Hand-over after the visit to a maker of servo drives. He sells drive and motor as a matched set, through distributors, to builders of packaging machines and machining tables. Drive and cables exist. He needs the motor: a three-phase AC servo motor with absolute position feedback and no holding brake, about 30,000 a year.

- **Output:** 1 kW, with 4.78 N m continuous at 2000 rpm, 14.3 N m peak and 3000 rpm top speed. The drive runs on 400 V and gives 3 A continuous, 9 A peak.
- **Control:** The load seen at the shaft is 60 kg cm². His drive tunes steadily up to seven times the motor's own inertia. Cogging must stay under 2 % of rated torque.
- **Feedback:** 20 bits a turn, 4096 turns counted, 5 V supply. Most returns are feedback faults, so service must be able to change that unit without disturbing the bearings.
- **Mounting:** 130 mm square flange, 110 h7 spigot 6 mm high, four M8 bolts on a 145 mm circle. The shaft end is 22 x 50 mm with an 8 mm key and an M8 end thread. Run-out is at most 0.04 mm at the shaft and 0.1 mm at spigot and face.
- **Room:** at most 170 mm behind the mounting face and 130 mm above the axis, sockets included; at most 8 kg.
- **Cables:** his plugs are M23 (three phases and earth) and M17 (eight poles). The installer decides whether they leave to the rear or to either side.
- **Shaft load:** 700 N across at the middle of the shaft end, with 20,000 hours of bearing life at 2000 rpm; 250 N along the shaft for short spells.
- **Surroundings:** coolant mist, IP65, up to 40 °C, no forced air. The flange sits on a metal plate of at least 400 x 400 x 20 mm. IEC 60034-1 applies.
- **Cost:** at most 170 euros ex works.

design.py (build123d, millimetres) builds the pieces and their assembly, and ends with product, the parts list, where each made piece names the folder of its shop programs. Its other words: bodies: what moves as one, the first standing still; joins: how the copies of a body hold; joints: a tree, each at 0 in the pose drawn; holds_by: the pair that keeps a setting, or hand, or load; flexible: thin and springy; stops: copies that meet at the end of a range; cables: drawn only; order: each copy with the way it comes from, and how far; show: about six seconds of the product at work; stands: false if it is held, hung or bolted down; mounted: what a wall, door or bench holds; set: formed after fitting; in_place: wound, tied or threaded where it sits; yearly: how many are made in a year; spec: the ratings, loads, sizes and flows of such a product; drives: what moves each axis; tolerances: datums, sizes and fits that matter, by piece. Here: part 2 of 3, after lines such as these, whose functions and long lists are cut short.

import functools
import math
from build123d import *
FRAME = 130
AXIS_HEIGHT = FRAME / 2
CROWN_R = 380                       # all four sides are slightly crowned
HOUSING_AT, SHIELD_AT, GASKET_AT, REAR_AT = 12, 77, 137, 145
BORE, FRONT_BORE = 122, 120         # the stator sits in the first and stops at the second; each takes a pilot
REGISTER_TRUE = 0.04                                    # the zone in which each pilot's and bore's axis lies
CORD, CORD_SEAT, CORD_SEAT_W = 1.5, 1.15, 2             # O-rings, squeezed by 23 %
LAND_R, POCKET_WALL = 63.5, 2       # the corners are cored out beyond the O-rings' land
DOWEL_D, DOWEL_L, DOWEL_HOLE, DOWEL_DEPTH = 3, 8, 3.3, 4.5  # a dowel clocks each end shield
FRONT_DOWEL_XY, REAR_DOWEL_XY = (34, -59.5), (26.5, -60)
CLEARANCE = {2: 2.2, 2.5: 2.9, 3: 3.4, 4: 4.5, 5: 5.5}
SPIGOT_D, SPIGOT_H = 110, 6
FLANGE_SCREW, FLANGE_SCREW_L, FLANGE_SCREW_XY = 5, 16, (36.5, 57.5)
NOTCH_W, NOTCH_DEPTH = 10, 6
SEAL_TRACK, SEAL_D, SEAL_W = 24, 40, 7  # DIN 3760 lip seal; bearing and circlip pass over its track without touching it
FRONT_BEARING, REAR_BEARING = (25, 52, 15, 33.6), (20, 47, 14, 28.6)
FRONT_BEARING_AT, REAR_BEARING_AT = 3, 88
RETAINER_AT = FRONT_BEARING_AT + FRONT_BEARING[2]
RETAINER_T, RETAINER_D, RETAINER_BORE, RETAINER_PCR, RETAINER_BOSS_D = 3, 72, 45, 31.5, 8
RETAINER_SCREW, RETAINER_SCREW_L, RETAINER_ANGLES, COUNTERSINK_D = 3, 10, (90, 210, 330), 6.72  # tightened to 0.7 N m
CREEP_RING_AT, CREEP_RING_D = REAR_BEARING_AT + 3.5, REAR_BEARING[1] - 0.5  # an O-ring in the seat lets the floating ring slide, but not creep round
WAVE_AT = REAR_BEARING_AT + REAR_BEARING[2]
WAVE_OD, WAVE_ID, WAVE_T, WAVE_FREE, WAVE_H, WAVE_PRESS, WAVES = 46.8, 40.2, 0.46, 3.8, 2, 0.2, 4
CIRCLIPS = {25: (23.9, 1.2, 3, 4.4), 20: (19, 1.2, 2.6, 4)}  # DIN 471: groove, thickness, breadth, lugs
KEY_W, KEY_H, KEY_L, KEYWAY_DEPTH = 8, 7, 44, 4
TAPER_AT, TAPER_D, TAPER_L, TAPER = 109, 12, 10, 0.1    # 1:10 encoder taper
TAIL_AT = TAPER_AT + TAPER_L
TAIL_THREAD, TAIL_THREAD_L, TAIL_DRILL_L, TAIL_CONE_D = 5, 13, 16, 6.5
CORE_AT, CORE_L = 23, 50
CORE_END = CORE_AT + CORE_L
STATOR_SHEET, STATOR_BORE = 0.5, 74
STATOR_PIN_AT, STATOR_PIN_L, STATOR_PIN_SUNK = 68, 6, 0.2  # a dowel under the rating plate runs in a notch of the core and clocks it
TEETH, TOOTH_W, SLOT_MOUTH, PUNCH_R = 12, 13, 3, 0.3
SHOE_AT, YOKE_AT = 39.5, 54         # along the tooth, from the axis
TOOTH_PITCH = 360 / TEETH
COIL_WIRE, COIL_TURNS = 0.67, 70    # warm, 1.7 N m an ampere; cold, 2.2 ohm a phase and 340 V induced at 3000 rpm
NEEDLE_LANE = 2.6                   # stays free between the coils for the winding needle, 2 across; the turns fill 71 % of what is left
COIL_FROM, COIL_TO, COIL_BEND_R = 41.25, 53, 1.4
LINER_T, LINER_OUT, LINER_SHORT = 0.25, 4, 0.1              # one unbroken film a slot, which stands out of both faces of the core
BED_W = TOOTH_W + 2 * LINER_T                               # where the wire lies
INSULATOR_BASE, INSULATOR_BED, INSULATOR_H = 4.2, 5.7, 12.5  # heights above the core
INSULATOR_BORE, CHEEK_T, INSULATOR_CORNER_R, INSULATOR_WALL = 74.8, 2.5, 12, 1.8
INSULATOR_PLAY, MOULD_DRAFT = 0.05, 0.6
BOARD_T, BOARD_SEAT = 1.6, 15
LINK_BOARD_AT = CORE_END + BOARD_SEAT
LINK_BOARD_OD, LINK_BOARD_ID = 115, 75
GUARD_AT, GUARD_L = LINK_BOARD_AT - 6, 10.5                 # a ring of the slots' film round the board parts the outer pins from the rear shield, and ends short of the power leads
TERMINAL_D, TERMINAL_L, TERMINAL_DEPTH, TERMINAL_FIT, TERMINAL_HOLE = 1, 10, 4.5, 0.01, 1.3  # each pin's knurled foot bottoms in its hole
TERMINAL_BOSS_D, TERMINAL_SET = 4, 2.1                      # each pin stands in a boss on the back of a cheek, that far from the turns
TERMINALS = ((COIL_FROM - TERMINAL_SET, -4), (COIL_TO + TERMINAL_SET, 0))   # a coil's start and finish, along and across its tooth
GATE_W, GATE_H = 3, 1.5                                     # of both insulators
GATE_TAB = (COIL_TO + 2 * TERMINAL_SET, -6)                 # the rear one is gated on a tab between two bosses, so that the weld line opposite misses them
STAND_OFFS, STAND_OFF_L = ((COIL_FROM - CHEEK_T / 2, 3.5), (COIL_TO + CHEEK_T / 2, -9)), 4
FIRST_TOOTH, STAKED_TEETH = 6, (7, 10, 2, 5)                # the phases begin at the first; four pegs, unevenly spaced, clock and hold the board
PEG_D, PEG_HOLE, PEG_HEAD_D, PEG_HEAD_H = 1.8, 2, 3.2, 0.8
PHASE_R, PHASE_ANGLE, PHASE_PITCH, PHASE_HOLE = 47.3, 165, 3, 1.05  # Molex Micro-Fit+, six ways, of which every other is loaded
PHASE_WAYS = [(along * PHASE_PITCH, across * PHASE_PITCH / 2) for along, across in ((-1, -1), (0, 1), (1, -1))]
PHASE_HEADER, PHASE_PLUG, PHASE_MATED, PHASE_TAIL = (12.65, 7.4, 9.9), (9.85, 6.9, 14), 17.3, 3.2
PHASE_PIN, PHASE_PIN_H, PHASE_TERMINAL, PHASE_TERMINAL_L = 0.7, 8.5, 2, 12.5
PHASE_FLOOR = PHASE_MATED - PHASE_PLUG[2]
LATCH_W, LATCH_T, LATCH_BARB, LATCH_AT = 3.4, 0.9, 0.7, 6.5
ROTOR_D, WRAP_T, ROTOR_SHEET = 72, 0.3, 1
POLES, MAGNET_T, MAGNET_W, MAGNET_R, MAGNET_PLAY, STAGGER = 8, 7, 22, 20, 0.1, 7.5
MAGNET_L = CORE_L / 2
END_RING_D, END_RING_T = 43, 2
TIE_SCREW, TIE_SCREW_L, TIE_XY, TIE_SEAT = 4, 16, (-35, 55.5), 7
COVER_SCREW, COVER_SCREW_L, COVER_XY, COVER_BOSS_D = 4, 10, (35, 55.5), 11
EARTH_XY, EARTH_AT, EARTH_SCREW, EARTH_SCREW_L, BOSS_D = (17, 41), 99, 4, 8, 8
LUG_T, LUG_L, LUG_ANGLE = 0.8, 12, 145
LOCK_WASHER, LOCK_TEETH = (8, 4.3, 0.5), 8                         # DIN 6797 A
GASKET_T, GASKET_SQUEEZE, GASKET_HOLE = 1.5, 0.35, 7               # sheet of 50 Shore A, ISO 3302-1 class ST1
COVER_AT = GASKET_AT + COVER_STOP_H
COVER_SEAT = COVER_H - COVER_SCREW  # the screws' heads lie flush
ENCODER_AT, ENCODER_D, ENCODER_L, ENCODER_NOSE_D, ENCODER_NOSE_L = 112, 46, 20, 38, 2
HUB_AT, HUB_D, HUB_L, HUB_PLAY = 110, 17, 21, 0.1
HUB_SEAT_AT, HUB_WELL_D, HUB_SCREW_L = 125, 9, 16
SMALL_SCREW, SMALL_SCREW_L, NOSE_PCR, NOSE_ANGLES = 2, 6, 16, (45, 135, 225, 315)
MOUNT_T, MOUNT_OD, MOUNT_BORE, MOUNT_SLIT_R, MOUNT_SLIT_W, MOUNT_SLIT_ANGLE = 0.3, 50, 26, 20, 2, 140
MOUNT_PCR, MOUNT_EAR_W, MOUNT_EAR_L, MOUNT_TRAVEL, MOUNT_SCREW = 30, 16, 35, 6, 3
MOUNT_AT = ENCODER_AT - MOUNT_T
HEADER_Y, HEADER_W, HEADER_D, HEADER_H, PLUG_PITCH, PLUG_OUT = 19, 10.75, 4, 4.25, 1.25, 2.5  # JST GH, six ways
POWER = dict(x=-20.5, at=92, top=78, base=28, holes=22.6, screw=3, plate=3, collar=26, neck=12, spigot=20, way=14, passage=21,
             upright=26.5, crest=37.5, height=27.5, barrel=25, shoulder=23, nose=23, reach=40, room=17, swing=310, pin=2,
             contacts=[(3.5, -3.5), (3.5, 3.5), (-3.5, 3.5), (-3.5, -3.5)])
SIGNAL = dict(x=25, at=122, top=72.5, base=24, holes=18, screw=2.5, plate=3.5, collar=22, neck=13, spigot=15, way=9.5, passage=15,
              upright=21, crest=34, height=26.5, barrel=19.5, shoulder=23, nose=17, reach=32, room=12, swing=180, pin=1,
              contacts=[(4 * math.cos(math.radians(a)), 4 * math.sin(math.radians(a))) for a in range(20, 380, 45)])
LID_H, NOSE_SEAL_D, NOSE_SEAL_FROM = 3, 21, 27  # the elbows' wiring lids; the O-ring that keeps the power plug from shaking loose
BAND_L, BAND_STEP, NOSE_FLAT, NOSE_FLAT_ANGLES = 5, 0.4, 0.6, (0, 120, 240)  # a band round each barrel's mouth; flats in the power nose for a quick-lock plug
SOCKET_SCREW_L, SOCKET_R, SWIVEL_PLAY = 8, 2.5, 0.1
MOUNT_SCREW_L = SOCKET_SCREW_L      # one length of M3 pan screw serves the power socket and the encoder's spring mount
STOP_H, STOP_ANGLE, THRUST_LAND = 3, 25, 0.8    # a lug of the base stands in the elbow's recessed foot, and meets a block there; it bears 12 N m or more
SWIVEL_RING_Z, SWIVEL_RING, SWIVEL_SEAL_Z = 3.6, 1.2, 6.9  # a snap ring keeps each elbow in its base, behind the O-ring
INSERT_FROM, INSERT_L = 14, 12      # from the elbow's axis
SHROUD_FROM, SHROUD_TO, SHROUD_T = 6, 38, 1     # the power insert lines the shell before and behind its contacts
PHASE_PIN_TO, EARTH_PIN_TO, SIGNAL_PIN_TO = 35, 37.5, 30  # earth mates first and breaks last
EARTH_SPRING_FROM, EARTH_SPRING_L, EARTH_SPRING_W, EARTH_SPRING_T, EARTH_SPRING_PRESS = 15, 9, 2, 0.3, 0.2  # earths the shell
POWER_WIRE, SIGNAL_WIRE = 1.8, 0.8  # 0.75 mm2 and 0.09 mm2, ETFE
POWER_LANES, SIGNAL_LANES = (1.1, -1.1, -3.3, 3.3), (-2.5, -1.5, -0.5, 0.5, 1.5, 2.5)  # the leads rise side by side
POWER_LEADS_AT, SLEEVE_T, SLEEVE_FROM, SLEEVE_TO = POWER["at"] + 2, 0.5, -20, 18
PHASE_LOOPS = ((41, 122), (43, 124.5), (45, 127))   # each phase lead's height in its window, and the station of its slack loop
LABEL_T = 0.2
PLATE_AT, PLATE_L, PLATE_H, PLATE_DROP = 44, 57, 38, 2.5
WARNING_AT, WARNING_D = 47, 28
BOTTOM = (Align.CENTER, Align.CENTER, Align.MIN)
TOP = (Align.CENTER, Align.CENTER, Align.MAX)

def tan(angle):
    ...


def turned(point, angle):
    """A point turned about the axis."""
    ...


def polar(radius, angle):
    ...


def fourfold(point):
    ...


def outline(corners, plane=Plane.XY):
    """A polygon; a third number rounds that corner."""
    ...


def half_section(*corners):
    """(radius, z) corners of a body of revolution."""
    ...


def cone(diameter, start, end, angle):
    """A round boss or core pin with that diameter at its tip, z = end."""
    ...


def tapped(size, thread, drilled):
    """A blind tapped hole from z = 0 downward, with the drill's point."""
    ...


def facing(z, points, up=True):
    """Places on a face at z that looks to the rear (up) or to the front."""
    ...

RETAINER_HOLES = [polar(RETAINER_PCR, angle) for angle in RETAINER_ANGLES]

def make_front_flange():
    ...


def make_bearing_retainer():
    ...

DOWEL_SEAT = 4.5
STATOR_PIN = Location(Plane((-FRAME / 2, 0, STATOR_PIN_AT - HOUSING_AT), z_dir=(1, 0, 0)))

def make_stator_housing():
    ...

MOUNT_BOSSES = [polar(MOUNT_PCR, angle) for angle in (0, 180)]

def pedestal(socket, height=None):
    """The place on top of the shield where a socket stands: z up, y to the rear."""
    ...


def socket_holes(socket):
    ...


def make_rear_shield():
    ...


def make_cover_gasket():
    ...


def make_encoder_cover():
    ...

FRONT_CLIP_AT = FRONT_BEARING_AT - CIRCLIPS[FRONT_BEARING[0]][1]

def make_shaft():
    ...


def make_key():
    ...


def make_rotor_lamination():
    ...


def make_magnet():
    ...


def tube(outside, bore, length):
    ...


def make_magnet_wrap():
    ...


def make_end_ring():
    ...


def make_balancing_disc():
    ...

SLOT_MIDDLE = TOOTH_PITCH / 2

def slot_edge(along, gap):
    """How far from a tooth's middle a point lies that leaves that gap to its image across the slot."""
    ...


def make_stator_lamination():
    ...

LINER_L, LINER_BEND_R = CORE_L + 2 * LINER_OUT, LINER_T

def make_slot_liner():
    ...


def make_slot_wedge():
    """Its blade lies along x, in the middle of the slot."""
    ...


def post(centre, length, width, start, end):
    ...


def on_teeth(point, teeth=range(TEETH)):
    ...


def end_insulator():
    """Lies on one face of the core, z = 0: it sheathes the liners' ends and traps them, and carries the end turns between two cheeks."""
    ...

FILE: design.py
def make_front_insulator():
    return end_insulator()


BOARD_PEGS = on_teeth(STAND_OFFS[1], STAKED_TEETH)


def rear_insulator(staked):
    """It also holds the terminal pins in bosses, and seats the link board on stand-offs; the pegs enter the board before the pins do."""
    with BuildPart() as insulator:
        add(end_insulator())
        with PolarLocations(0, TEETH):
            for centre in STAND_OFFS:
                add(post(centre, CHEEK_T - 0.3, STAND_OFF_L, INSULATOR_H, BOARD_SEAT))
            with Locations(*TERMINALS):
                add(cone(TERMINAL_BOSS_D, INSULATOR_BASE, INSULATOR_H, MOULD_DRAFT))
        with Locations((*GATE_TAB, INSULATOR_BASE)):
            Box(CHEEK_T, GATE_W, GATE_H, align=(Align.MAX, Align.CENTER, Align.MIN))
        with Locations(*facing(INSULATOR_H, [xy for terminal in TERMINALS for xy in on_teeth(terminal)])):
            Hole((TERMINAL_D - TERMINAL_FIT) / 2, TERMINAL_DEPTH)
        with Locations(*facing(BOARD_SEAT, BOARD_PEGS)):
            Cylinder(PEG_D / 2, BOARD_T, align=BOTTOM)
        with Locations(*facing(BOARD_SEAT + BOARD_T, BOARD_PEGS)):
            if staked:
                Cylinder(PEG_HEAD_D / 2, PEG_HEAD_H, align=BOTTOM)
            else:
                Cone(PEG_D / 2, PEG_D / 3, PEG_HEAD_H * (PEG_HEAD_D / PEG_D) ** 2 / 0.7, align=BOTTOM)
    return insulator.part


def make_rear_insulator():
    return rear_insulator(staked=True)


def make_terminal_pin():
    with BuildPart() as pin:
        Cylinder(TERMINAL_D / 2, TERMINAL_L, align=BOTTOM)
        chamfer(pin.edges().filter_by(GeomType.CIRCLE), 0.3)
    return pin.part


def make_coil():
    """The turns on one tooth, with the wire's two ends wrapped round their terminal pins; z = 0 is the core's rear face."""
    length, wrap = CORE_L + 2 * INSULATOR_BED, INSULATOR_H + 0.2
    with BuildPart() as coil:
        for along in (COIL_FROM, COIL_TO):
            build = slot_edge(along, NEEDLE_LANE) - BED_W / 2
            with BuildSketch(Plane((along, 0, -CORE_L / 2), x_dir=(0, 1, 0), z_dir=(1, 0, 0))):
                RectangleRounded(BED_W + 2 * build, length + 2 * build, COIL_BEND_R + build)
        loft(ruled=True)
        with BuildSketch(Plane((0, 0, -CORE_L / 2), x_dir=(0, 1, 0), z_dir=(1, 0, 0))):
            RectangleRounded(BED_W, length, COIL_BEND_R)
        extrude(amount=YOKE_AT, mode=Mode.SUBTRACT)
        for (x, y), way in zip(TERMINALS, (1, -1)):
            reach = TERMINAL_SET + COIL_WIRE / 2 + 0.1
            with Locations((x + way * reach, y, INSULATOR_BED + 1)):
                Cylinder(COIL_WIRE / 2, wrap + COIL_WIRE - INSULATOR_BED - 1, align=BOTTOM)
            with Locations((x + way * (reach + TERMINAL_D) / 2, y, wrap + COIL_WIRE / 2 + 0.1)):
                Box(reach - TERMINAL_D + 0.2, 0.6, 0.6)
            with Locations((x, y, wrap)):
                add(tube(TERMINAL_D + 2 * COIL_WIRE, TERMINAL_D + 0.04, 2.5 * COIL_WIRE))
    return coil.part


def phase_way(way):
    """Where that phase's pin stands in the link board."""
    return turned((PHASE_R + PHASE_WAYS[way][0], PHASE_WAYS[way][1]), PHASE_ANGLE)


def make_link_board():
    with BuildPart() as board:
        with BuildSketch():
            Circle(LINK_BOARD_OD / 2)
            Circle(LINK_BOARD_ID / 2, mode=Mode.SUBTRACT)
            for diameter, places in ((TERMINAL_HOLE, on_teeth(TERMINALS[0]) + on_teeth(TERMINALS[1])), (PEG_HOLE, BOARD_PEGS), (PHASE_HOLE, [phase_way(way) for way in range(3)])):
                with Locations(*places):
                    Circle(diameter / 2, mode=Mode.SUBTRACT)
        extrude(amount=BOARD_T)
    return board.part


def make_guard_ring():
    return tube(LINK_BOARD_OD + 2 * LINER_T, LINK_BOARD_OD, GUARD_L)


def phase_towers(play):
    """The plug's six towers as one, with the chamfers that key it"""
    with BuildSketch() as sketch:
        Rectangle(3 * PHASE_PITCH - 0.4 + play, 2 * PHASE_PITCH - 0.4 + play)
        chamfer(sketch.vertices().group_by(Axis.Y)[0], 0.4)
    return sketch.sketch


def make_phase_header():
    length, width, height = PHASE_HEADER
    with BuildPart() as header:
        Box(length, width, height, align=BOTTOM)
        extrude(Pos(0, 0, PHASE_FLOOR) * phase_towers(0.1), amount=height, mode=Mode.SUBTRACT)
        catch = [(width / 2, LATCH_AT), (width / 2 + LATCH_BARB + 0.1, LATCH_AT), (width / 2, LATCH_AT + 2.5)]
        extrude(outline(catch, Plane.YZ), amount=LATCH_W / 2 - 0.5, both=True)
        with Locations(*PHASE_WAYS):
            Box(PHASE_PIN, PHASE_PIN, height, align=BOTTOM, mode=Mode.SUBTRACT)
    return header.part


def make_phase_pin():
    with BuildPart() as pin:
        with Locations((0, 0, -PHASE_TAIL)):
            Box(PHASE_PIN, PHASE_PIN, PHASE_TAIL + PHASE_PIN_H, align=BOTTOM)
    return pin.part


def make_phase_terminal():
    """Crimped on its lead; it grips the header's pin."""
    with BuildPart() as terminal:
        with Locations((0, 0, PHASE_FLOOR)):
            Box(PHASE_TERMINAL, PHASE_TERMINAL, PHASE_TERMINAL_L, align=BOTTOM)
        Box(PHASE_PIN, PHASE_PIN, PHASE_PIN_H + 0.5, align=BOTTOM, mode=Mode.SUBTRACT)
    return terminal.part


def make_phase_plug():
    """z = 0 is the header's seat."""
    (length, width, height), face = PHASE_PLUG, PHASE_HEADER[2]
    arm, root = PHASE_HEADER[1] / 2 + LATCH_BARB + 0.2, PHASE_MATED - 3
    with BuildPart() as plug:
        extrude(Pos(0, 0, PHASE_FLOOR) * phase_towers(0), amount=height)
        with Locations((0, 0, face)):
            Box(length, width, PHASE_MATED - face, align=BOTTOM)
        latch = [(0, root), (0, root - 1), (arm, root - 1), (arm, LATCH_AT - 0.05), (arm - LATCH_BARB, LATCH_AT - 0.05), (arm, LATCH_AT - 2), (arm + LATCH_T, LATCH_AT - 2),
                 (arm + LATCH_T, PHASE_MATED), (arm, PHASE_MATED), (arm, root)]
        extrude(outline(latch, Plane.YZ), amount=LATCH_W / 2, both=True)
        with Locations(*PHASE_WAYS):
            Box(PHASE_TERMINAL, PHASE_TERMINAL, PHASE_MATED, align=BOTTOM, mode=Mode.SUBTRACT)
    return plug.part


# ---------------------------------------------------------------- encoder
NOSE_HOLES, NOSE_TAP = [polar(NOSE_PCR, angle) for angle in NOSE_ANGLES], (6.5, 7.5)


def plug_outline(tight=0):
    """The plug's section with its keying rib, standing across y."""
    with BuildSketch(Plane.XZ) as sketch:
        with Locations((0, HEADER_H / 2)):
            Rectangle(HEADER_W - 2 + tight, HEADER_H - 1.8 + tight)
            Rectangle(3, HEADER_H / 2 - 0.4, align=(Align.CENTER, Align.MIN))
    return Pos(0, HEADER_Y + 1 - HEADER_D / 2, ENCODER_L) * sketch.sketch


def make_encoder_body():
    """With its cap, and the header for its plug."""
    rim, bore = ENCODER_D / 2, (HUB_D + HUB_PLAY) / 2
    with BuildPart() as body:
        revolve(half_section((bore, 0), (ENCODER_NOSE_D / 2, 0), (ENCODER_NOSE_D / 2, ENCODER_NOSE_L), (rim, ENCODER_NOSE_L, 0.3), (rim, ENCODER_L, 0.5), (bore, ENCODER_L)), Axis.Z)
        with Locations(*facing(0, NOSE_HOLES, up=False)):
            add(tapped(SMALL_SCREW, *NOSE_TAP), mode=Mode.SUBTRACT)
        with Locations((0, HEADER_Y, ENCODER_L)):
            Box(HEADER_W, HEADER_D, HEADER_H, align=BOTTOM)
        extrude(plug_outline(), amount=-HEADER_D, mode=Mode.SUBTRACT)
    return body.part


def make_encoder_hub():
    """Its M6 back-off thread is drawn as a plain hole"""
    through, floor, seat = CLEARANCE[TAIL_THREAD] / 2, TAIL_AT + 1 - HUB_AT, HUB_SEAT_AT - HUB_AT
    mouth, throat, tip = ((TAPER_D - TAPER * (HUB_AT + z - TAPER_AT)) / 2 for z in (0, 0.3, floor))
    with BuildPart() as hub:
        revolve(half_section((mouth + 0.3, 0), (HUB_D / 2, 0, 0.3), (HUB_D / 2, HUB_L, 0.3), (HUB_WELL_D / 2, HUB_L), (HUB_WELL_D / 2, seat), (through, seat), (through, floor), (tip, floor), (throat, 0.3)), Axis.Z)
    return hub.part


def make_encoder_plug():
    with BuildPart() as plug:
        extrude(plug_outline(tight=0.04), amount=1 - HEADER_D - PLUG_OUT)
    return plug.part


def make_spring_mount():
    """Stiff against turning, soft along the axis and in tilt; the slots let the encoder's zero be set."""
    with BuildPart() as mount:
        with BuildSketch() as plate:
            Circle(MOUNT_OD / 2)
            Rectangle(2 * MOUNT_EAR_L, MOUNT_EAR_W)
            fillet(plate.vertices(), 3)
            Circle(MOUNT_BORE / 2, mode=Mode.SUBTRACT)
            with Locations(*NOSE_HOLES):
                Circle(CLEARANCE[SMALL_SCREW] / 2, mode=Mode.SUBTRACT)
            for radius, angle, width in ((MOUNT_SLIT_R, MOUNT_SLIT_ANGLE, MOUNT_SLIT_W), (MOUNT_PCR, 2 * MOUNT_TRAVEL, CLEARANCE[MOUNT_SCREW])):
                for side in (0, 180):
                    SlotArc(Edge.make_circle(radius, start_angle=side - angle / 2, end_angle=side + angle / 2), width, mode=Mode.SUBTRACT)
        extrude(amount=MOUNT_T)
    return mount.part


# ---------------------------------------------------------------- angled sockets: z up from the pedestal, the mouth toward y
def stop_sector(socket, middle, angle, play=0):
    """A lug or block between the base's collar and the elbow's foot."""
    inner, outer = socket["spigot"] / 2 + THRUST_LAND + 2 * play, min(socket["collar"], socket["upright"]) / 2
    foot = socket["neck"] - STOP_H
    with BuildPart() as sector:
        revolve(half_section((inner, foot), (outer, foot), (outer, socket["neck"] - play), (inner, socket["neck"] - play)), Axis.Z, angle)
    return sector.part.rotate(Axis.Z, middle - angle / 2)


def socket_base(socket):
    collar, top = socket["collar"] / 2, socket["neck"] - STOP_H
    with BuildPart() as base:
        with BuildSketch():
            RectangleRounded(socket["base"], socket["base"], SOCKET_R)
        extrude(amount=top)
        # shoulders slope from the collar down to the screws' seats
        revolve(half_section((collar, top), (collar + top - socket["plate"], socket["plate"]), (socket["base"], socket["plate"]), (socket["base"], top)), Axis.Z, mode=Mode.SUBTRACT)
        add(stop_sector(socket, 270, STOP_ANGLE, SWIVEL_PLAY))
        bore, seal = (socket["spigot"] + SWIVEL_PLAY) / 2, base_seal(socket) / 2
        ring, start, end = socket["spigot"] / 2 + SWIVEL_RING / 2, SWIVEL_RING_Z - SWIVEL_PLAY, SWIVEL_RING_Z + SWIVEL_RING + SWIVEL_PLAY / 2
        revolve(half_section((0, 0), (socket["way"] / 2, 0), (socket["way"] / 2, 2), (bore, 2), (bore, start), (ring + SWIVEL_PLAY / 2, start), (ring + SWIVEL_PLAY / 2, end), (bore, end),
                             (bore, top - 0.5), (bore + 0.3, top), (0, top)), Axis.Z, mode=Mode.SUBTRACT)
        revolve(half_section((seal - 0.25, 0), (seal - 0.25 + CORD_SEAT_W, 0), (seal - 0.25 + CORD_SEAT_W, CORD_SEAT), (seal - 0.25, CORD_SEAT)), Axis.Z, mode=Mode.SUBTRACT)
        with Locations(*facing(socket["plate"], socket_holes(socket))):
            Hole(CLEARANCE[socket["screw"]] / 2)
            Cylinder(socket["screw"] + 0.1, socket["neck"], align=BOTTOM, mode=Mode.SUBTRACT)
    return base.part


def base_seal(socket):
    return socket["passage"] + 1


def swivel_seal(socket):
    return socket["spigot"] - 2.5


def swivel_ring(socket):
    """Sprung outward: half in the elbow's groove, half in the base's."""
    with BuildPart() as ring:
        with Locations((0, 0, SWIVEL_RING_Z)):
            add(tube(socket["spigot"] + SWIVEL_RING, socket["spigot"] - SWIVEL_RING, SWIVEL_RING))
        Box(4.5, socket["spigot"], socket["neck"], align=(Align.CENTER, Align.MIN, Align.MIN), mode=Mode.SUBTRACT)
    return ring.part


def sleeve_diameter(socket):
    return socket["way"] - 1


def socket_elbow(socket):
    spigot, upright, barrel, height = socket["spigot"] / 2, socket["upright"] / 2, socket["barrel"] / 2, socket["height"]
    mouth = Plane((0, 0, height), x_dir=(-1, 0, 0), z_dir=(0, 1, 0))
    neck, crest, shoulder = socket["neck"], socket["crest"], socket["shoulder"]
    with BuildPart() as elbow:
        revolve(half_section((0, 2.2), (spigot - 0.4, 2.2), (spigot, 2.8), (spigot, neck - STOP_H), (spigot + THRUST_LAND, neck - STOP_H), (spigot + THRUST_LAND, neck), (upright, neck),
                             (upright, crest - LID_H - 0.3), (upright - 0.3, crest - LID_H), (upright, crest - LID_H + 0.3), (upright, crest, 1.2), (0, crest)), Axis.Z)
        add(stop_sector(socket, 90, 360 - socket["swing"] - STOP_ANGLE))
        revolve(mouth * half_section((0, -4), (barrel - 4, -4), (barrel - BAND_STEP, upright - 2, 10), (barrel - BAND_STEP, shoulder - BAND_L), (barrel, shoulder - BAND_L + BAND_STEP),
                                     (barrel, shoulder - 0.6), (barrel - 0.6, shoulder), (0, shoulder)), Axis(mouth.origin, mouth.z_dir))
        # the flat back, and a rib at each side of it
        with BuildSketch(Plane.XY.offset(neck + 0.8)):
            with Locations((0, -upright / 2 - 0.3)):
                RectangleRounded(upright * 0.8, upright, 1)
            with PolarLocations(upright - 0.9, 2, 228, 168):
                Circle(1.5)
        extrude(amount=crest - neck - 1.4)
        # the way for the leads, and the seat of the nose
        Cylinder(sleeve_diameter(socket) / 2, height, align=BOTTOM, mode=Mode.SUBTRACT)
        with BuildSketch(mouth.offset(-socket["way"] / 2 - 0.5)):
            Circle(socket["room"] / 2)
        extrude(amount=socket["reach"], mode=Mode.SUBTRACT)
        with BuildSketch(mouth.offset(shoulder - 6)):
            Circle(socket["nose"] / 2 - 0.5)
        extrude(amount=6, mode=Mode.SUBTRACT)
        # grooves for the snap ring and the O-ring
        for depth, start, width in ((SWIVEL_RING + SWIVEL_PLAY, SWIVEL_RING_Z, SWIVEL_RING + SWIVEL_PLAY), (CORD_SEAT - SWIVEL_PLAY / 2, SWIVEL_SEAL_Z - CORD_SEAT_W / 2, CORD_SEAT_W)):
            with Locations((0, 0, start)):
                add(tube(socket["collar"], socket["spigot"] - 2 * depth, width), mode=Mode.SUBTRACT)
    return elbow.part


def socket_nose(socket):
    """The plated thread that takes the cable's plug, along z from the elbow's axis."""
    nose, room, shoulder, reach = socket["nose"] / 2, socket["room"] / 2, socket["shoulder"], socket["reach"]
    with BuildPart() as sleeve:
        revolve(half_section((room, shoulder - 6), (nose - 0.5, shoulder - 6), (nose - 0.5, shoulder), (nose, shoulder), (nose, reach - 0.6), (nose - 0.6, reach), (room + 0.5, reach), (room, reach - 0.5)), Axis.Z)
    return sleeve.part


def socket_insert(socket):
    with BuildPart() as insert:
        with Locations((0, 0, INSERT_FROM)):
            Cylinder(socket["room"] / 2, INSERT_L, align=BOTTOM)
        with Locations(*facing(INSERT_FROM + INSERT_L, socket["contacts"])):
            Hole(socket["pin"] * 0.75)
    return insert.part


def socket_contact(socket, tip):
    with BuildPart() as contact:
        with Locations((0, 0, INSERT_FROM - 1)):
            Cylinder(socket["pin"] * 0.75, INSERT_L + 1, align=BOTTOM)
            Cylinder(socket["pin"] / 2, tip - INSERT_FROM + 1, align=BOTTOM)
        fillet(contact.edges().sort_by(Axis.Z)[-1], socket["pin"] * 0.4)
    return contact.part


def lead_sleeve(socket):
    """Lines the leads' way from the shield's wall up to their bend, and turns with the elbow, so that they twist against no metal."""
    with BuildPart() as sleeve:
        with Locations((0, 0, SLEEVE_FROM)):
            add(tube(sleeve_diameter(socket), sleeve_diameter(socket) - 2 * SLEEVE_T, SLEEVE_TO - SLEEVE_FROM))
    return sleeve.part


def make_power_sleeve():
    return lead_sleeve(POWER)


def make_power_base():
    return socket_base(POWER)


def make_power_elbow():
    return socket_elbow(POWER)


def make_power_snap_ring():
    return swivel_ring(POWER)


def make_power_nose():
    with BuildPart() as nose:
        add(socket_nose(POWER))
        with Locations((0, 0, NOSE_SEAL_FROM - 1)):
            add(tube(POWER["barrel"], NOSE_SEAL_D, 2), mode=Mode.SUBTRACT)
        for angle in NOSE_FLAT_ANGLES:
            with Locations(Rot(0, 0, angle) * Pos(0, POWER["nose"] / 2, NOSE_SEAL_FROM + 2)):
                Box(POWER["nose"], 2 * NOSE_FLAT, POWER["reach"], align=BOTTOM, mode=Mode.SUBTRACT)
    return nose.part


EARTH_CONTACT, PHASE_CONTACTS = POWER["contacts"][0], POWER["contacts"][1:]
EARTH_SPRING = Pos(0, 0, EARTH_SPRING_FROM) * Rot(0, 0, math.degrees(math.atan2(*EARTH_CONTACT[::-1])))


def make_power_insert():
    room = POWER["room"]
    with BuildPart() as insert:
        add(socket_insert(POWER))
        with Locations((0, 0, SHROUD_FROM)):
            add(tube(room, room - 2 * SHROUD_T, SHROUD_TO - SHROUD_FROM))
        with Locations((0, room / 2 - SHROUD_T, SHROUD_TO)):
            Box(1.5, SHROUD_T, SHROUD_TO - INSERT_FROM - INSERT_L, align=TOP)  # keys the plug
        with Locations(EARTH_SPRING * Pos(math.hypot(*EARTH_CONTACT), 0, -0.2)):
            Box(room, EARTH_SPRING_W + 0.1, EARTH_SPRING_L + 0.4, align=(Align.MIN, Align.CENTER, Align.MIN), mode=Mode.SUBTRACT)
    return insert.part


def make_earth_spring():
    """A bowed leaf: its feet stand on the earth contact, and its back is drawn into the shell that it presses."""
    foot, back = math.hypot(*EARTH_CONTACT) + POWER["pin"] * 0.75, POWER["room"] / 2 + EARTH_SPRING_PRESS - EARTH_SPRING_T
    with BuildPart() as spring:
        with BuildSketch(Plane.XZ):
            with BuildLine():
                under, over = (ThreePointArc((foot + t, 0), (back + t, EARTH_SPRING_L / 2), (foot + t, EARTH_SPRING_L)) for t in (0, EARTH_SPRING_T))
                for end in (0, 1):
                    Line(under @ end, over @ end)
            make_face()
        extrude(amount=EARTH_SPRING_W / 2, both=True)
    return spring.part


def make_power_contact():
    return socket_contact(POWER, PHASE_PIN_TO)


def make_earth_contact():
    return socket_contact(POWER, EARTH_PIN_TO)


def make_signal_sleeve():
    return lead_sleeve(SIGNAL)


def make_signal_base():
    return socket_base(SIGNAL)


def make_signal_elbow():
    return socket_elbow(SIGNAL)


def make_signal_snap_ring():
    return swivel_ring(SIGNAL)


def make_signal_nose():
    with BuildPart() as nose:
        add(socket_nose(SIGNAL))
        with Locations((0, SIGNAL["room"] / 2, SIGNAL["reach"] - 1)):
            Box(1.5, 2, SIGNAL["reach"] - INSERT_FROM - INSERT_L - 1, align=TOP)  # keys the plug
    return nose.part


def make_signal_insert():
    return socket_insert(SIGNAL)


def make_signal_contact():
    return socket_contact(SIGNAL, SIGNAL_PIN_TO)


# ---------------------------------------------------------------- standard parts
def ball_track(bearing):
    """Radius of the balls' circle, and of a ball."""
    return (bearing[0] + bearing[1]) / 4, (bearing[1] - bearing[0]) * 0.145


def inner_ring(bearing):
    bore, _, width, land = bearing
    track, ball = ball_track(bearing)
    with BuildPart() as ring:
        revolve(half_section((bore / 2 + 0.3, 0), (land / 2, 0), (land / 2, width), (bore / 2 + 0.3, width), (bore / 2, width - 0.3), (bore / 2, 0.3)), Axis.Z)
        with Locations((0, 0, width / 2)):
            Torus(track, ball + 0.02, mode=Mode.SUBTRACT)
    return ring.part


def outer_ring(bearing):
    """With its balls and both seals."""
    _, outside, width, land = bearing
    track, ball = ball_track(bearing)
    rim, race, lip, seal = outside / 2, track + 0.6 * ball, land / 2 + 0.3, width / 12
    with BuildPart() as ring:
        side = [(rim, 0.3), (rim - 0.3, 0), (race, 0), (race, seal / 2), (lip, seal / 2), (lip, 1.5 * seal), (race, 1.5 * seal)]
        revolve(half_section(*side, *[(r, width - z) for r, z in side[::-1]]), Axis.Z)
        with Locations((0, 0, width / 2)):
            Torus(track, ball)  # the row of balls in its cage
    return ring.part


def circlip(shaft):
    groove, thickness, breadth, lug = CIRCLIPS[shaft]
    offset = breadth / 5
    with BuildPart() as clip:
        with BuildSketch():
            with Locations((0, -offset)):
                Circle(groove / 2 + breadth - offset)
            with Locations((0, groove / 2)):
                Rectangle(2 * lug + 2, 2 * lug + 1)
            Circle(groove / 2 + lug, mode=Mode.INTERSECT)
            with Locations(*[(side * (1 + lug / 2), (groove + lug) / 2 - 0.4) for side in (-1, 1)]):
                Circle(1, mode=Mode.SUBTRACT)
            Circle(groove / 2, mode=Mode.SUBTRACT)
            Rectangle(2, shaft, align=(Align.CENTER, Align.MIN), mode=Mode.SUBTRACT)
        extrude(amount=thickness)
    return clip.part


def o_ring(bore):
    with BuildPart() as ring:
        Torus((bore + CORD) / 2, CORD / 2)
    return ring.part


def cap_screw(size, length):
    """ISO 4762."""
    head, key = {4: (7, 3), 5: (8.5, 4)}[size]
    with BuildPart() as screw:
        revolve(half_section((0, -length), (size * 0.38, -length), (size / 2, size * 0.12 - length), (size / 2, 0), (head / 2, 0), (head / 2, size * 0.9), (head * 0.45, size), (0, size)), Axis.Z)
        with BuildSketch(Plane.XY.offset(size)):
            RegularPolygon(key / 2, 6, major_radius=False)
        extrude(amount=-size * 0.55, mode=Mode.SUBTRACT)
    return screw.part


def pan_screw(size, length):
    """ISO 7045."""
    head, height = {2: (4, 1.6), 2.5: (5, 2.1), 3: (5.6, 2.4), 4: (8, 3.1)}[size]
    with BuildPart() as screw:
        revolve(half_section((0, -length), (size * 0.38, -length), (size / 2, size * 0.12 - length), (size / 2, 0), (head / 2, 0), (head / 2, height, height * 0.55), (0, height)), Axis.Z)
        with BuildSketch(Plane.XY.offset(height)):
            Rectangle(head * 0.5, size * 0.2)
            Rectangle(size * 0.2, head * 0.5)
        extrude(amount=-height * 0.55, mode=Mode.SUBTRACT)
    return screw.part


def make_retainer_screw():
    """ISO 10642."""
    size, head = RETAINER_SCREW, COUNTERSINK_D / 2
    with BuildPart() as screw:
        revolve(half_section((0, -RETAINER_SCREW_L), (size * 0.4, -RETAINER_SCREW_L), (size / 2, size * 0.1 - RETAINER_SCREW_L), (size / 2, size / 2 - head), (head, 0), (0, 0)), Axis.Z)
        with BuildSketch():
            RegularPolygon(1, 6, major_radius=False)
        extrude(amount=-1.3, mode=Mode.SUBTRACT)
    return screw.part


def dowel_pin(length):
    """ISO 2338."""
    with BuildPart() as dowel:
        Cylinder(DOWEL_D / 2, length, align=BOTTOM)
        chamfer(dowel.edges().filter_by(GeomType.CIRCLE), 0.3)
    return dowel.part


WASHER = (7, 3.2, 0.5)  # ISO 7089 M3


def make_mount_washer():
    return tube(*WASHER)


def make_lock_washer():
    outside, bore, thickness = LOCK_WASHER
    with BuildPart() as washer:
        add(tube(outside, bore, thickness))
        with PolarLocations(outside / 2, LOCK_TEETH):
            Box(1.8, 1.2, thickness, align=BOTTOM, mode=Mode.SUBTRACT)
    return washer.part


def make_shaft_seal():
    """Its open side looks outward, toward a gearbox's oil; the lip is drawn 0.2 into the shaft."""
    rim, lip = SEAL_D / 2, SEAL_TRACK / 2 - 0.2
    with BuildPart() as seal:
        revolve(half_section((rim - 0.5, 0), (rim, 0.5), (rim, SEAL_W - 0.5), (rim - 0.5, SEAL_W), (lip + 1.4, SEAL_W), (lip + 1.2, 4), (lip, 2), (lip + 0.8, 0.6), (lip + 2.2, 0.6),
                             (lip + 3.2, 1.6, 0.6), (lip + 2.8, SEAL_W - 2, 0.6), (rim - 2, SEAL_W - 2, 0.6), (rim - 1.7, 0)), Axis.Z)
    return seal.part


def make_wave_spring():
    """Squeezed from its free height to its seat; drawn a little higher than it sits, into the bearing that it presses."""
    rise = (WAVE_H + WAVE_PRESS - WAVE_T) / 2
    rims = [Edge.make_spline([Vector(*polar(d / 2, angle), rise * (1 + math.cos(math.radians(WAVES * angle)))) for angle in range(0, 360, 10)], periodic=True) for d in (WAVE_OD, WAVE_ID)]
    with BuildPart() as spring:
        add(Solid.extrude(Face.make_surface_from_curves(*rims), (0, 0, WAVE_T)))
    return spring.part


def make_earth_lug():
    with BuildPart() as lug:
        with BuildSketch():
            Circle(4)
            Rectangle(LUG_L - 4, 3, align=(Align.MIN, Align.CENTER))
            Circle(2.15, mode=Mode.SUBTRACT)
        extrude(amount=LUG_T)
        with BuildSketch(Plane((LUG_L, 0, 1.6), z_dir=(-1, 0, 0))):
            Circle(1.6)
        extrude(amount=6)
    return lug.part

def label(sketch):
    """A film of that outline on the crowned top."""
    with BuildPart() as film:
        with Locations((0, FRAME / 2 - CROWN_R, 0)):
            Cylinder(CROWN_R + LABEL_T, FRAME)
            Cylinder(CROWN_R, FRAME, mode=Mode.SUBTRACT)
        extrude(Plane.XZ * sketch, amount=-FRAME, mode=Mode.INTERSECT)
    return film.part


def make_rating_plate():
    with BuildSketch() as sketch:
        with Locations((-PLATE_DROP, 0)):
            RectangleRounded(PLATE_H, PLATE_L, 2)
    return label(sketch.sketch)


def make_warning_label():
    with BuildSketch() as sketch:
        Circle(WARNING_D / 2)
    return label(sketch.sketch)


# ---------------------------------------------------------------- places
MOTOR = Location(Plane((0, 0, AXIS_HEIGHT), x_dir=(-1, 0, 0), z_dir=(0, 1, 0)))
FLIP, TURN_OVER = Rot(180, 0, 0), Pos(0, 0, ROTOR_SHEET) * Rot(0, 180, 0)
TOOTH_ANGLES = [tooth * TOOTH_PITCH for tooth in range(TEETH)]
STATOR_SHEETS, ROTOR_SHEETS = round(CORE_L / STATOR_SHEET), round(CORE_L / ROTOR_SHEET)
MAGNETS = [(CORE_AT + row * MAGNET_L, pole * 360 / POLES + (row - 0.5) * STAGGER) for row in (0, 1) for pole in range(POLES)]


def at(station, xy=(0, 0), angle=0):
    return MOTOR * Pos(*xy, station) * Rot(0, 0, angle)


PHASE_SEAT = at(LINK_BOARD_AT + BOARD_T, polar(PHASE_R, PHASE_ANGLE), PHASE_ANGLE)


def socket_place(socket):
    return at(SHIELD_AT) * pedestal(socket)


def mouth_place(socket):
    return socket_place(socket) * Location(Plane((0, 0, socket["height"]), x_dir=(-1, 0, 0), z_dir=(0, 1, 0)))


if __name__ == "__main__":
    stator_lamination, rotor_lamination, coil, magnet = make_stator_lamination(), make_rotor_lamination(), make_coil(), make_magnet()
    slot_liner, slot_wedge, terminal_pin, phase_pin, phase_terminal = make_slot_liner(), make_slot_wedge(), make_terminal_pin(), make_phase_pin(), make_phase_terminal()
    flange_screw, tie_screw, cover_screw = cap_screw(FLANGE_SCREW, FLANGE_SCREW_L), cap_screw(TIE_SCREW, TIE_SCREW_L), cap_screw(COVER_SCREW, COVER_SCREW_L)
    retainer_screw, small_screw, mount_screw = make_retainer_screw(), pan_screw(SMALL_SCREW, SMALL_SCREW_L), pan_screw(MOUNT_SCREW, MOUNT_SCREW_L)
    power_screw, signal_screw = pan_screw(POWER["screw"], SOCKET_SCREW_L), pan_screw(SIGNAL["screw"], SOCKET_SCREW_L)
    power_contact, signal_contact, dowel, washer = make_power_contact(), make_signal_contact(), dowel_pin(DOWEL_L), make_mount_washer()
    assembly = Compound(children=[
        at(0) * make_front_flange(),  # Front flange-1
        at(HOUSING_AT) * make_stator_housing(),  # Stator housing-1
        at(SHIELD_AT) * make_rear_shield(),  # Rear shield-1
        at(GASKET_AT - GASKET_SQUEEZE / 2) * make_cover_gasket(),  # Cover gasket-1
        at(COVER_AT) * make_encoder_cover(),  # Encoder cover-1
        at(HOUSING_AT + CORD_SEAT / 2) * o_ring(FRONT_BORE),  # Flange seal-1
        at(SHIELD_AT - CORD_SEAT / 2) * o_ring(BORE),  # Shield seal-1
        *[at(station, xy) * dowel for station, xy in ((HOUSING_AT + DOWEL_SEAT - DOWEL_L, FRONT_DOWEL_XY), (SHIELD_AT - DOWEL_SEAT, REAR_DOWEL_XY))],  # Dowel
        *[at(NOTCH_DEPTH, xy) * FLIP * flange_screw for xy in fourfold(FLANGE_SCREW_XY)],  # Flange screw
        *[at(SHIELD_AT + TIE_SEAT, xy) * tie_screw for xy in fourfold(TIE_XY)],  # Shield screw
        *[at(COVER_AT + COVER_SEAT, xy) * cover_screw for xy in fourfold(COVER_XY)],  # Cover screw
        at(PLATE_AT, angle=90) * make_rating_plate(),  # Rating plate-1
        at(WARNING_AT) * make_warning_label(),  # Warning label-1
        *[at(CORE_AT + sheet * STATOR_SHEET) * stator_lamination for sheet in range(STATOR_SHEETS)],  # Stator lamination
        at(HOUSING_AT) * STATOR_PIN * Pos(0, 0, STATOR_PIN_SUNK) * dowel_pin(STATOR_PIN_L),  # Stator pin-1
        *[at(CORE_AT - LINER_OUT, angle=angle) * slot_liner for angle in TOOTH_ANGLES],  # Slot liner
        at(CORE_AT) * FLIP * make_front_insulator(),  # Front insulator-1
        at(CORE_END) * make_rear_insulator(),  # Rear insulator-1
        *[at(CORE_END + INSULATOR_H - TERMINAL_DEPTH, xy) * terminal_pin for terminal in TERMINALS for xy in on_teeth(terminal)],  # Terminal pin
        *[at(CORE_END, angle=angle) * coil for angle in TOOTH_ANGLES],  # Coil
        *[at(CORE_AT + CORE_L / 2, angle=angle + SLOT_MIDDLE) * slot_wedge for angle in TOOTH_ANGLES],  # Slot wedge
        at(LINK_BOARD_AT) * make_link_board(),  # Link board-1
        at(GUARD_AT) * make_guard_ring(),  # Guard ring-1
        PHASE_SEAT * make_phase_header(),  # Phase header-1
        *[PHASE_SEAT * Pos(*xy) * phase_pin for xy in PHASE_WAYS],  # Phase pin
        PHASE_SEAT * make_phase_plug(),  # Phase plug-1
        *[PHASE_SEAT * Pos(*xy) * phase_terminal for xy in PHASE_WAYS],  # Phase terminal
        at(0) * make_shaft(),  # Shaft-1
        at(0) * make_key(),  # Key-1
        *[at(CORE_AT + sheet * ROTOR_SHEET) * (TURN_OVER if sheet >= ROTOR_SHEETS / 2 else Pos()) * rotor_lamination for sheet in range(ROTOR_SHEETS)],  # Rotor lamination
        *[at(station, angle=angle) * magnet for station, angle in MAGNETS],  # Magnet
        at(CORE_AT) * make_magnet_wrap(),  # Magnet wrap-1
        at(CORE_AT - END_RING_T) * make_end_ring(),  # End ring-1
        at(CORE_END) * make_balancing_disc(),  # Balancing disc-1
        at(-SPIGOT_H) * make_shaft_seal(),  # Shaft seal-1
        at(FRONT_BEARING_AT) * inner_ring(FRONT_BEARING),  # Front bearing inner-1
        at(FRONT_BEARING_AT) * outer_ring(FRONT_BEARING),  # Front bearing outer-1
        at(FRONT_CLIP_AT) * circlip(FRONT_BEARING[0]),  # Front circlip-1
        at(RETAINER_AT) * make_bearing_retainer(),  # Bearing retainer-1
        *[at(RETAINER_AT + RETAINER_T, xy) * retainer_screw for xy in RETAINER_HOLES],  # Retainer screw
        at(REAR_BEARING_AT) * inner_ring(REAR_BEARING),  # Rear bearing inner-1
        at(REAR_BEARING_AT) * outer_ring(REAR_BEARING),  # Rear bearing outer-1
        at(WAVE_AT) * circlip(REAR_BEARING[0]),  # Rear circlip-1
        at(CREEP_RING_AT) * o_ring(CREEP_RING_D),  # Creep ring-1
        at(WAVE_AT - WAVE_PRESS) * make_wave_spring(),  # Wave spring-1
        at(EARTH_AT, EARTH_XY, LUG_ANGLE) * FLIP * make_earth_lug(),  # Earth lug-1
        at(EARTH_AT - LUG_T, EARTH_XY) * FLIP * make_lock_washer(),  # Lock washer-1
        at(EARTH_AT - LUG_T - LOCK_WASHER[2], EARTH_XY) * FLIP * pan_screw(EARTH_SCREW, EARTH_SCREW_L),  # Earth screw-1
        at(ENCODER_AT) * make_encoder_body(),  # Encoder body-1
        at(HUB_AT) * make_encoder_hub(),  # Encoder hub-1
        at(HUB_SEAT_AT) * cap_screw(TAIL_THREAD, HUB_SCREW_L),  # Centre screw-1
        at(ENCODER_AT) * make_encoder_plug(),  # Encoder plug-1
        at(MOUNT_AT) * make_spring_mount(),  # Spring mount-1
        *[at(MOUNT_AT, xy) * FLIP * small_screw for xy in NOSE_HOLES],  # Body screw
        *[at(ENCODER_AT, xy) * washer for xy in MOUNT_BOSSES],  # Mount washer
        *[at(ENCODER_AT + WASHER[2], xy) * mount_screw for xy in MOUNT_BOSSES],  # Mount screw
        socket_place(POWER) * make_power_sleeve(),  # Power sleeve-1
        socket_place(POWER) * make_power_base(),  # Power base-1
        socket_place(POWER) * Pos(0, 0, CORD_SEAT / 2) * o_ring(base_seal(POWER)),  # Power base seal-1
        *[socket_place(POWER) * Pos(*xy, POWER["plate"]) * power_screw for xy in socket_holes(POWER)],  # Power screw
        socket_place(POWER) * make_power_elbow(),  # Power elbow-1
        socket_place(POWER) * Pos(0, 0, SWIVEL_SEAL_Z) * o_ring(swivel_seal(POWER)),  # Power swivel seal-1
        socket_place(POWER) * make_power_snap_ring(),  # Power snap ring-1
        mouth_place(POWER) * make_power_nose(),  # Power nose-1
        mouth_place(POWER) * Pos(0, 0, NOSE_SEAL_FROM) * o_ring(NOSE_SEAL_D),  # Nose ring-1
        mouth_place(POWER) * make_power_insert(),  # Power insert-1
        *[mouth_place(POWER) * Pos(*xy) * power_contact for xy in PHASE_CONTACTS],  # Power contact
        mouth_place(POWER) * Pos(*EARTH_CONTACT) * make_earth_contact(),  # Earth contact-1
        mouth_place(POWER) * EARTH_SPRING * make_earth_spring(),  # Earth spring-1
        socket_place(SIGNAL) * make_signal_sleeve(),  # Signal sleeve-1
        socket_place(SIGNAL) * make_signal_base(),  # Signal base-1
        socket_place(SIGNAL) * Pos(0, 0, CORD_SEAT / 2) * o_ring(base_seal(SIGNAL)),  # Signal base seal-1
        *[socket_place(SIGNAL) * Pos(*xy, SIGNAL["plate"]) * signal_screw for xy in socket_holes(SIGNAL)],  # Signal screw
        socket_place(SIGNAL) * make_signal_elbow(),  # Signal elbow-1
        socket_place(SIGNAL) * Pos(0, 0, SWIVEL_SEAL_Z) * o_ring(swivel_seal(SIGNAL)),  # Signal swivel seal-1
        socket_place(SIGNAL) * make_signal_snap_ring(),  # Signal snap ring-1
        mouth_place(SIGNAL) * make_signal_nose(),  # Signal nose-1
        mouth_place(SIGNAL) * make_signal_insert(),  # Signal insert-1
        *[mouth_place(SIGNAL) * Pos(*xy) * signal_contact for xy in SIGNAL["contacts"]],  # Signal contact
    ])


# ---------------------------------------------------------------- product
def copies(name, count, first=1):
    return [f"{name}-{k}" for k in range(first, first + count)]


def point(place):
    return [round(v, 2) for v in place.position]


def wire(diameter, finish, *corners):
    """A lead along straight runs between (body, x, y, station) corners, bent at a little over three diameters."""
    spots = [at(station, (x, y)).position for _, x, y, station in corners]
    runs = [(b - a).normalized() for a, b in zip(spots, spots[1:])]
    through = [(corners[0][0], spots[0], runs[0])]
    for corner, spot, before, after in zip(corners[1:], spots[1:], runs, runs[1:]):
        back = max(3.3 * diameter * tan(before.get_angle(after) / 2), 1)
        through += [(corner[0], spot - before * back, before), (corner[0], spot + after * back, after)]
    through.append((corners[-1][0], spots[-1], runs[-1]))
    return {"d": diameter, "finish": finish, "through": [[body, [round(v, 2) for v in spot], [round(v, 3) for v in way]] for body, spot, way in through]}


def into_socket(socket, body, lane, contact, station):
    """The corners of a lead from under a pedestal up to a contact."""
    x, y = socket["contacts"][contact]
    level = socket["top"] + socket["height"] + y
    return [("frame", socket["x"] + lane, socket["top"] + SLEEVE_FROM, station), (body, socket["x"] + x, level, station), (body, socket["x"] + x, level, socket["at"] + INSERT_FROM - 1)]


def phase_lead(phase, finish):
    """From the plug, in a slack loop through the encoder's room, and back through the other window to the socket."""
    (x, y), (level, loop), lane = phase_way(phase), PHASE_LOOPS[phase], POWER_LANES[phase]
    return wire(POWER_WIRE, finish, ("frame", x, y, LINK_BOARD_AT + BOARD_T + PHASE_FLOOR + PHASE_TERMINAL_L), ("frame", x, y, loop), *[("frame", POWER["x"] + lane, level, station) for station in (loop, POWER_LEADS_AT)],
                *into_socket(POWER, "power elbow", lane, phase + 1, POWER_LEADS_AT))


def earth_lead():
    start, out = ((EARTH_XY[0] + dx, EARTH_XY[1] + dy) for dx, dy in (polar(LUG_L, LUG_ANGLE), polar(LUG_L + 7, LUG_ANGLE)))
    station, lane, contact = POWER_LEADS_AT, POWER_LANES[-1], 0
    return wire(POWER_WIRE, "#9fbf1f plastic", ("frame", *start, EARTH_AT - 1.6), ("frame", *out, EARTH_AT - 1.6), ("frame", POWER["x"] + lane, out[1] - 2, station), *into_socket(POWER, "power elbow", lane, contact, station))


def signal_lead(way, contact, finish):
    across, lane = (way - 2.5) * PLUG_PITCH, SIGNAL_LANES[way]
    level, start = ENCODER_AT + ENCODER_L + HEADER_H / 2, HEADER_Y + HEADER_D / 2 + PLUG_OUT
    return wire(SIGNAL_WIRE, finish, ("frame", across, start, level), ("frame", across, start + 8, level), ("frame", SIGNAL["x"] + lane, 44, SIGNAL["at"]),
                *into_socket(SIGNAL, "signal elbow", lane, contact, SIGNAL["at"]))


PAINT, CREAM = "#6e7072 paint", "#e3d5a8 plastic"
FRONT, REAR, UP, DOWN = [0, -1, 0], [0, 1, 0], [0, 0, 1], [0, 0, -1]
STATOR_STACK, ROTOR_STACK = copies("Stator lamination", STATOR_SHEETS), copies("Rotor lamination", ROTOR_SHEETS)
ROTOR_PACKS = (ROTOR_STACK[:ROTOR_SHEETS // 2], ROTOR_STACK[ROTOR_SHEETS // 2:])
LINERS, WEDGES, COILS, PINS = copies("Slot liner", TEETH), copies("Slot wedge", TEETH), copies("Coil", TEETH), copies("Terminal pin", 2 * TEETH)
PHASE_PINS, PHASE_TERMINALS = copies("Phase pin", len(PHASE_WAYS)), copies("Phase terminal", len(PHASE_WAYS))
CONTACTS = {"Power": [*copies("Power contact", len(PHASE_CONTACTS)), "Earth contact-1"], "Signal": copies("Signal contact", len(SIGNAL["contacts"]))}
ENCODER = f"absolute motor encoder {ENCODER_D} mm, 20 bits and 4096 turns, 5 V 0.75 W, RS-422 clock and data, hub for a 1:10 taper, JST GH header"


def put(names, way, travel):
    return {"put": [names] if isinstance(names, str) else names, "from": way, "travel": travel}


def stacked(name, sheets):
    return {"group": name, "steps": [{"put": sheets[:1]}, *[put(sheet, REAR, 5) for sheet in sheets[1:]]]}


def socket_pieces(name, socket, kind, grams):
    return {
        f"{name} base": {"bought": f"{kind}: swivel flange", "material": "zinc", "finish": PAINT, "grams": grams[0]},
        f"{name} elbow": {"bought": f"{kind}: angled shell", "material": "zinc", "finish": PAINT, "grams": grams[1]},
        f"{name} nose": {"bought": f"{kind}: threaded nose", "material": "brass C360", "finish": "nickel", "grams": grams[2]},
        f"{name} insert": {"bought": f"{kind}: insulating insert", "material": "PBT-GF30 V0", "finish": "#b8401c plastic" if socket is POWER else "black plastic", "grams": grams[3]},
        f"{name} contact": {"bought": f"crimp contact pin {socket['pin']} mm, gold-plated", "material": "brass C360", "finish": "gold", "grams": grams[4]},
        f"{name} snap ring": {"bought": f"{kind}: snap ring", "material": "stainless spring steel 301", "finish": "stainless steel", "flexible": True},
        f"{name} sleeve": {"bought": f"silicone-coated glass-fibre sleeve {sleeve_diameter(socket)} x {SLEEVE_T}, class F", "material": "glass fibre", "finish": "#e9e4d2 plastic", "grams": 1},
        f"{name} base seal": {"bought": f"ORING {base_seal(socket)}x{CORD}"},
        f"{name} swivel seal": {"bought": f"ORING {swivel_seal(socket)}x{CORD}"},
        f"{name} screw": {"bought": f"ISO7045 M{socket['screw']}x{SOCKET_SCREW_L}", "finish": PAINT},
    }


def socket_steps(name, *more):
    return [
        put(f"{name} base seal-1", UP, 10), put(f"{name} base-1", UP, 20), put(copies(f"{name} screw", 4), UP, 25),
        {"group": f"{name} insert", "steps": [{"put": [f"{name} insert-1"]}, put(CONTACTS[name], FRONT, 35), *more]},
        {"group": f"{name} elbow", "steps": [{"put": [f"{name} elbow-1"]}, put(f"{name} swivel seal-1", DOWN, 10), put(f"{name} snap ring-1", DOWN, 6), put(f"{name} sleeve-1", DOWN, 20),
                                             put(f"@{name} insert", REAR, 30), put(f"{name} nose-1", REAR, 25)]},
        put(f"@{name} elbow", UP, 35),
    ]


def socket_joins(name):
    return [*[[f"{name} {part}-1", f"{name} elbow-1", "press"] for part in ("nose", "insert", "sleeve")], [f"{name} snap ring-1", f"{name} elbow-1", "snap"],
            *[[contact, f"{name} insert-1", "press"] for contact in CONTACTS[name]]]


def socket_body(name):
    return [*[f"{name} {part}-1" for part in ("elbow", "swivel seal", "snap ring", "sleeve", "nose", "insert")], *CONTACTS[name]]


def register_fits(face, dowel, fit, *rounds):
    """The (diameter, z) rounds that centre the end shields in the housing; the datums are the joint face, the first of them and the dowel's hole."""
    spots = [[0, diameter / 2, z] for diameter, z in rounds]
    return {"datums": [[0, LAND_R, face], spots[0], list(dowel)], "features": [{"at": spot, "size": fit, "position": REGISTER_TRUE} for spot in spots]}


product = {
    "name": "AC servo motor, 130 flange, 1 kW",
    "yearly": 30000,
    "pieces": {
        "Front flange": {"folder": "front_flange", "material": "aluminium A380", "finish": "aluminium"},
        "Stator housing": {"folder": "stator_housing", "material": "aluminium 6063-T6", "finish": PAINT},
        "Rear shield": {"folder": "rear_shield", "material": "aluminium A380", "finish": PAINT},
        "Encoder cover": {"folder": "encoder_cover", "material": "aluminium A380", "finish": PAINT},
        "Cover gasket": {"folder": "cover_gasket", "material": "rubber NBR", "finish": "black rubber"},
        "Bearing retainer": {"folder": "bearing_retainer", "material": "structural steel S355", "finish": "zinc steel"},
        "Shaft": {"folder": "shaft", "material": "steel C45", "finish": "steel"},
        # both strips come with a bonding varnish that insulates the sheets; the stator's flux alternates, the rotor's is steady
        "Stator lamination": {"folder": "stator_lamination", "material": "electrical steel M400-50A", "finish": "steel"},
        "Rotor lamination": {"folder": "rotor_lamination", "material": "steel DC01", "finish": "steel"},
        "End ring": {"folder": "end_ring", "material": "steel DC01", "finish": "zinc steel"},
        "Balancing disc": {"folder": "balancing_disc", "material": "free-cutting steel 11SMnPb30", "finish": "zinc steel"},
        "Slot wedge": {"folder": "slot_wedge", "material": "PBT-GF30 V0", "finish": CREAM},
        "Front insulator": {"folder": "front_insulator", "material": "PBT-GF30 V0", "finish": CREAM},
        "Rear insulator": {"folder": "rear_insulator", "material": "PBT-GF30 V0", "finish": CREAM, "set": True},
        "Link board": {"folder": "link_board", "material": "FR4", "finish": "green plastic"},
        "Spring mount": {"folder": "spring_mount", "material": "stainless spring steel 301", "finish": "stainless steel"},
        "Encoder body": {"bought": ENCODER, "material": "aluminium 6061-T6", "finish": "aluminium", "grams": 80,
                         "threads": [{"male": False, "d": SMALL_SCREW, "pitch": 0.4, "from": [round(x, 2), round(y, 2), 0], "to": [round(x, 2), round(y, 2), NOSE_TAP[0]]} for x, y in NOSE_HOLES]},
        "Encoder hub": {"bought": ENCODER, "material": "stainless steel 303", "finish": "stainless steel", "grams": 25},
        "Terminal pin": {"bought": f"tinned bronze terminal pin {TERMINAL_D} x {TERMINAL_L} with a knurled foot", "material": "phosphor bronze", "finish": "tin", "grams": 0.07},
        "Phase header": {"bought": "Molex Micro-Fit+ upright header, 3 of 6 ways loaded, 600 V 13 A", "material": "PA6-GF30 V0", "finish": "black plastic", "grams": 1},
        "Phase pin": {"bought": "contact pin of the Micro-Fit+ header, 13 A", "material": "copper", "finish": "tin", "grams": 0.05},
        "Phase terminal": {"bought": "Molex Micro-Fit+ female crimp terminal, 0.75 mm2, 13 A", "material": "copper", "finish": "tin", "grams": 0.2},
        "Phase plug": {"bought": "Molex Micro-Fit+ keyed plug with latch, 3 of 6 ways loaded, 600 V 13 A", "material": "PA6", "finish": "black plastic", "grams": 1},
        "Coil": {"bought": f"enamelled copper winding wire {COIL_WIRE} mm class F, {COIL_TURNS} turns", "material": "copper", "finish": "copper", "grams": 36},
        "Slot liner": {"bought": f"DMD polyester slot insulation {LINER_T} x {LINER_L}, class F, off the reel", "material": "PET", "finish": "#f1eee4 plastic", "grams": 0.9},  # cut and creased as it is fed into its slot
        "Guard ring": {"bought": f"DMD polyester slot insulation {LINER_T} x {GUARD_L}, class F, off the reel, glued into a ring", "material": "PET", "finish": "#f1eee4 plastic", "grams": 1.2},
        "Magnet": {"bought": f"NdFeB N42H loaf magnet {MAGNET_W} x {MAGNET_T} x {MAGNET_L:g}, R{MAGNET_R}", "material": "NdFeB", "finish": "nickel", "grams": 24.5},
        "Magnet wrap": {"bought": f"glass-fibre banding tape in epoxy, {WRAP_T} mm", "material": "glass fibre", "finish": "#d8cf9a plastic", "grams": 6},
        "Key": {"bought": f"parallel key DIN 6885 AB {KEY_W} x {KEY_H} x {KEY_L}", "material": "steel C45", "finish": "steel", "grams": 19},
        "Stator pin": {"bought": f"ISO2338 {DOWEL_D}x{STATOR_PIN_L}"},
        "Shaft seal": {"bought": f"radial shaft seal DIN 3760 A {SEAL_TRACK} x {SEAL_D} x {SEAL_W}", "material": "rubber NBR", "finish": "black rubber", "grams": 7},
        # both bearings are ordered sealed (2RS) and with clearance C3, of which their fits take up a part; the 6205 must be rated at 14.4 kN or more
        "Front bearing inner": {"bought": "BEARING 6205", "grams": 40},
        "Front bearing outer": {"bought": "BEARING 6205", "grams": 88},
        "Rear bearing inner": {"bought": "BEARING 6204", "grams": 32},
        "Rear bearing outer": {"bought": "BEARING 6204", "grams": 74},
        "Front circlip": {"bought": "circlip DIN 471 25 x 1.2", "material": "spring steel", "finish": "blackened steel", "flexible": True},
        "Rear circlip": {"bought": "circlip DIN 471 20 x 1.2", "material": "spring steel", "finish": "blackened steel", "flexible": True},
        "Wave spring": {"bought": f"wave spring washer {WAVE_OD} x {WAVE_ID} x {WAVE_T}, free height {WAVE_FREE}, 129 N at {WAVE_H}", "material": "spring steel", "finish": "blackened steel", "flexible": True},
        "Flange seal": {"bought": f"ORING {FRONT_BORE}x{CORD}"},
        "Shield seal": {"bought": f"ORING {BORE}x{CORD}"},
        "Creep ring": {"bought": f"ORING {CREEP_RING_D}x{CORD}"},
        "Dowel": {"bought": f"ISO2338 {DOWEL_D}x{DOWEL_L}"},
        "Flange screw": {"bought": f"ISO4762 M{FLANGE_SCREW}x{FLANGE_SCREW_L}", "finish": "blackened steel"},
        "Shield screw": {"bought": f"ISO4762 M{TIE_SCREW}x{TIE_SCREW_L}", "finish": "blackened steel"},
        "Cover screw": {"bought": f"ISO4762 M{COVER_SCREW}x{COVER_SCREW_L}", "finish": "blackened steel"},
        "Centre screw": {"bought": f"ISO4762 M{TAIL_THREAD}x{HUB_SCREW_L}", "finish": "stainless steel"},
        "Retainer screw": {"bought": f"ISO10642 M{RETAINER_SCREW}x{RETAINER_SCREW_L}"},
        "Earth screw": {"bought": f"ISO7045 M{EARTH_SCREW}x{EARTH_SCREW_L}"},
        "Body screw": {"bought": f"ISO7045 M{SMALL_SCREW}x{SMALL_SCREW_L}"},
        "Mount screw": {"bought": f"ISO7045 M{MOUNT_SCREW}x{MOUNT_SCREW_L}"},
        "Mount washer": {"bought": f"ISO7089 M{MOUNT_SCREW}"},
        "Lock washer": {"bought": f"toothed lock washer DIN 6797 A {LOCK_WASHER[1]}", "material": "spring steel", "finish": "zinc steel", "grams": 0.1},
        "Earth lug": {"bought": "crimp ring terminal M4, 0.75 mm2, for the earth lead", "material": "copper", "finish": "tin", "grams": 0.7},
        "Encoder plug": {"bought": "JST GHR-06V-S keyed plug, 6 ways, 1 A", "material": "PBT-GF30", "finish": "white plastic", "grams": 0.2},
        "Rating plate": {"bought": f"self-adhesive polyester label {PLATE_L} x {PLATE_H}", "material": "PET", "finish": "#e4e5e7 plastic", "grams": 0.6},
        "Warning label": {"bought": f"self-adhesive polyester label, round, {WARNING_D}", "material": "PET", "finish": "#e08a9c plastic", "grams": 0.2},
        "Nose ring": {"bought": f"ORING {NOSE_SEAL_D}x{CORD}"},
        "Earth contact": {"bought": f"leading earth contact pin {POWER['pin']} mm, gold-plated", "material": "brass C360", "finish": "gold", "grams": 1.1},
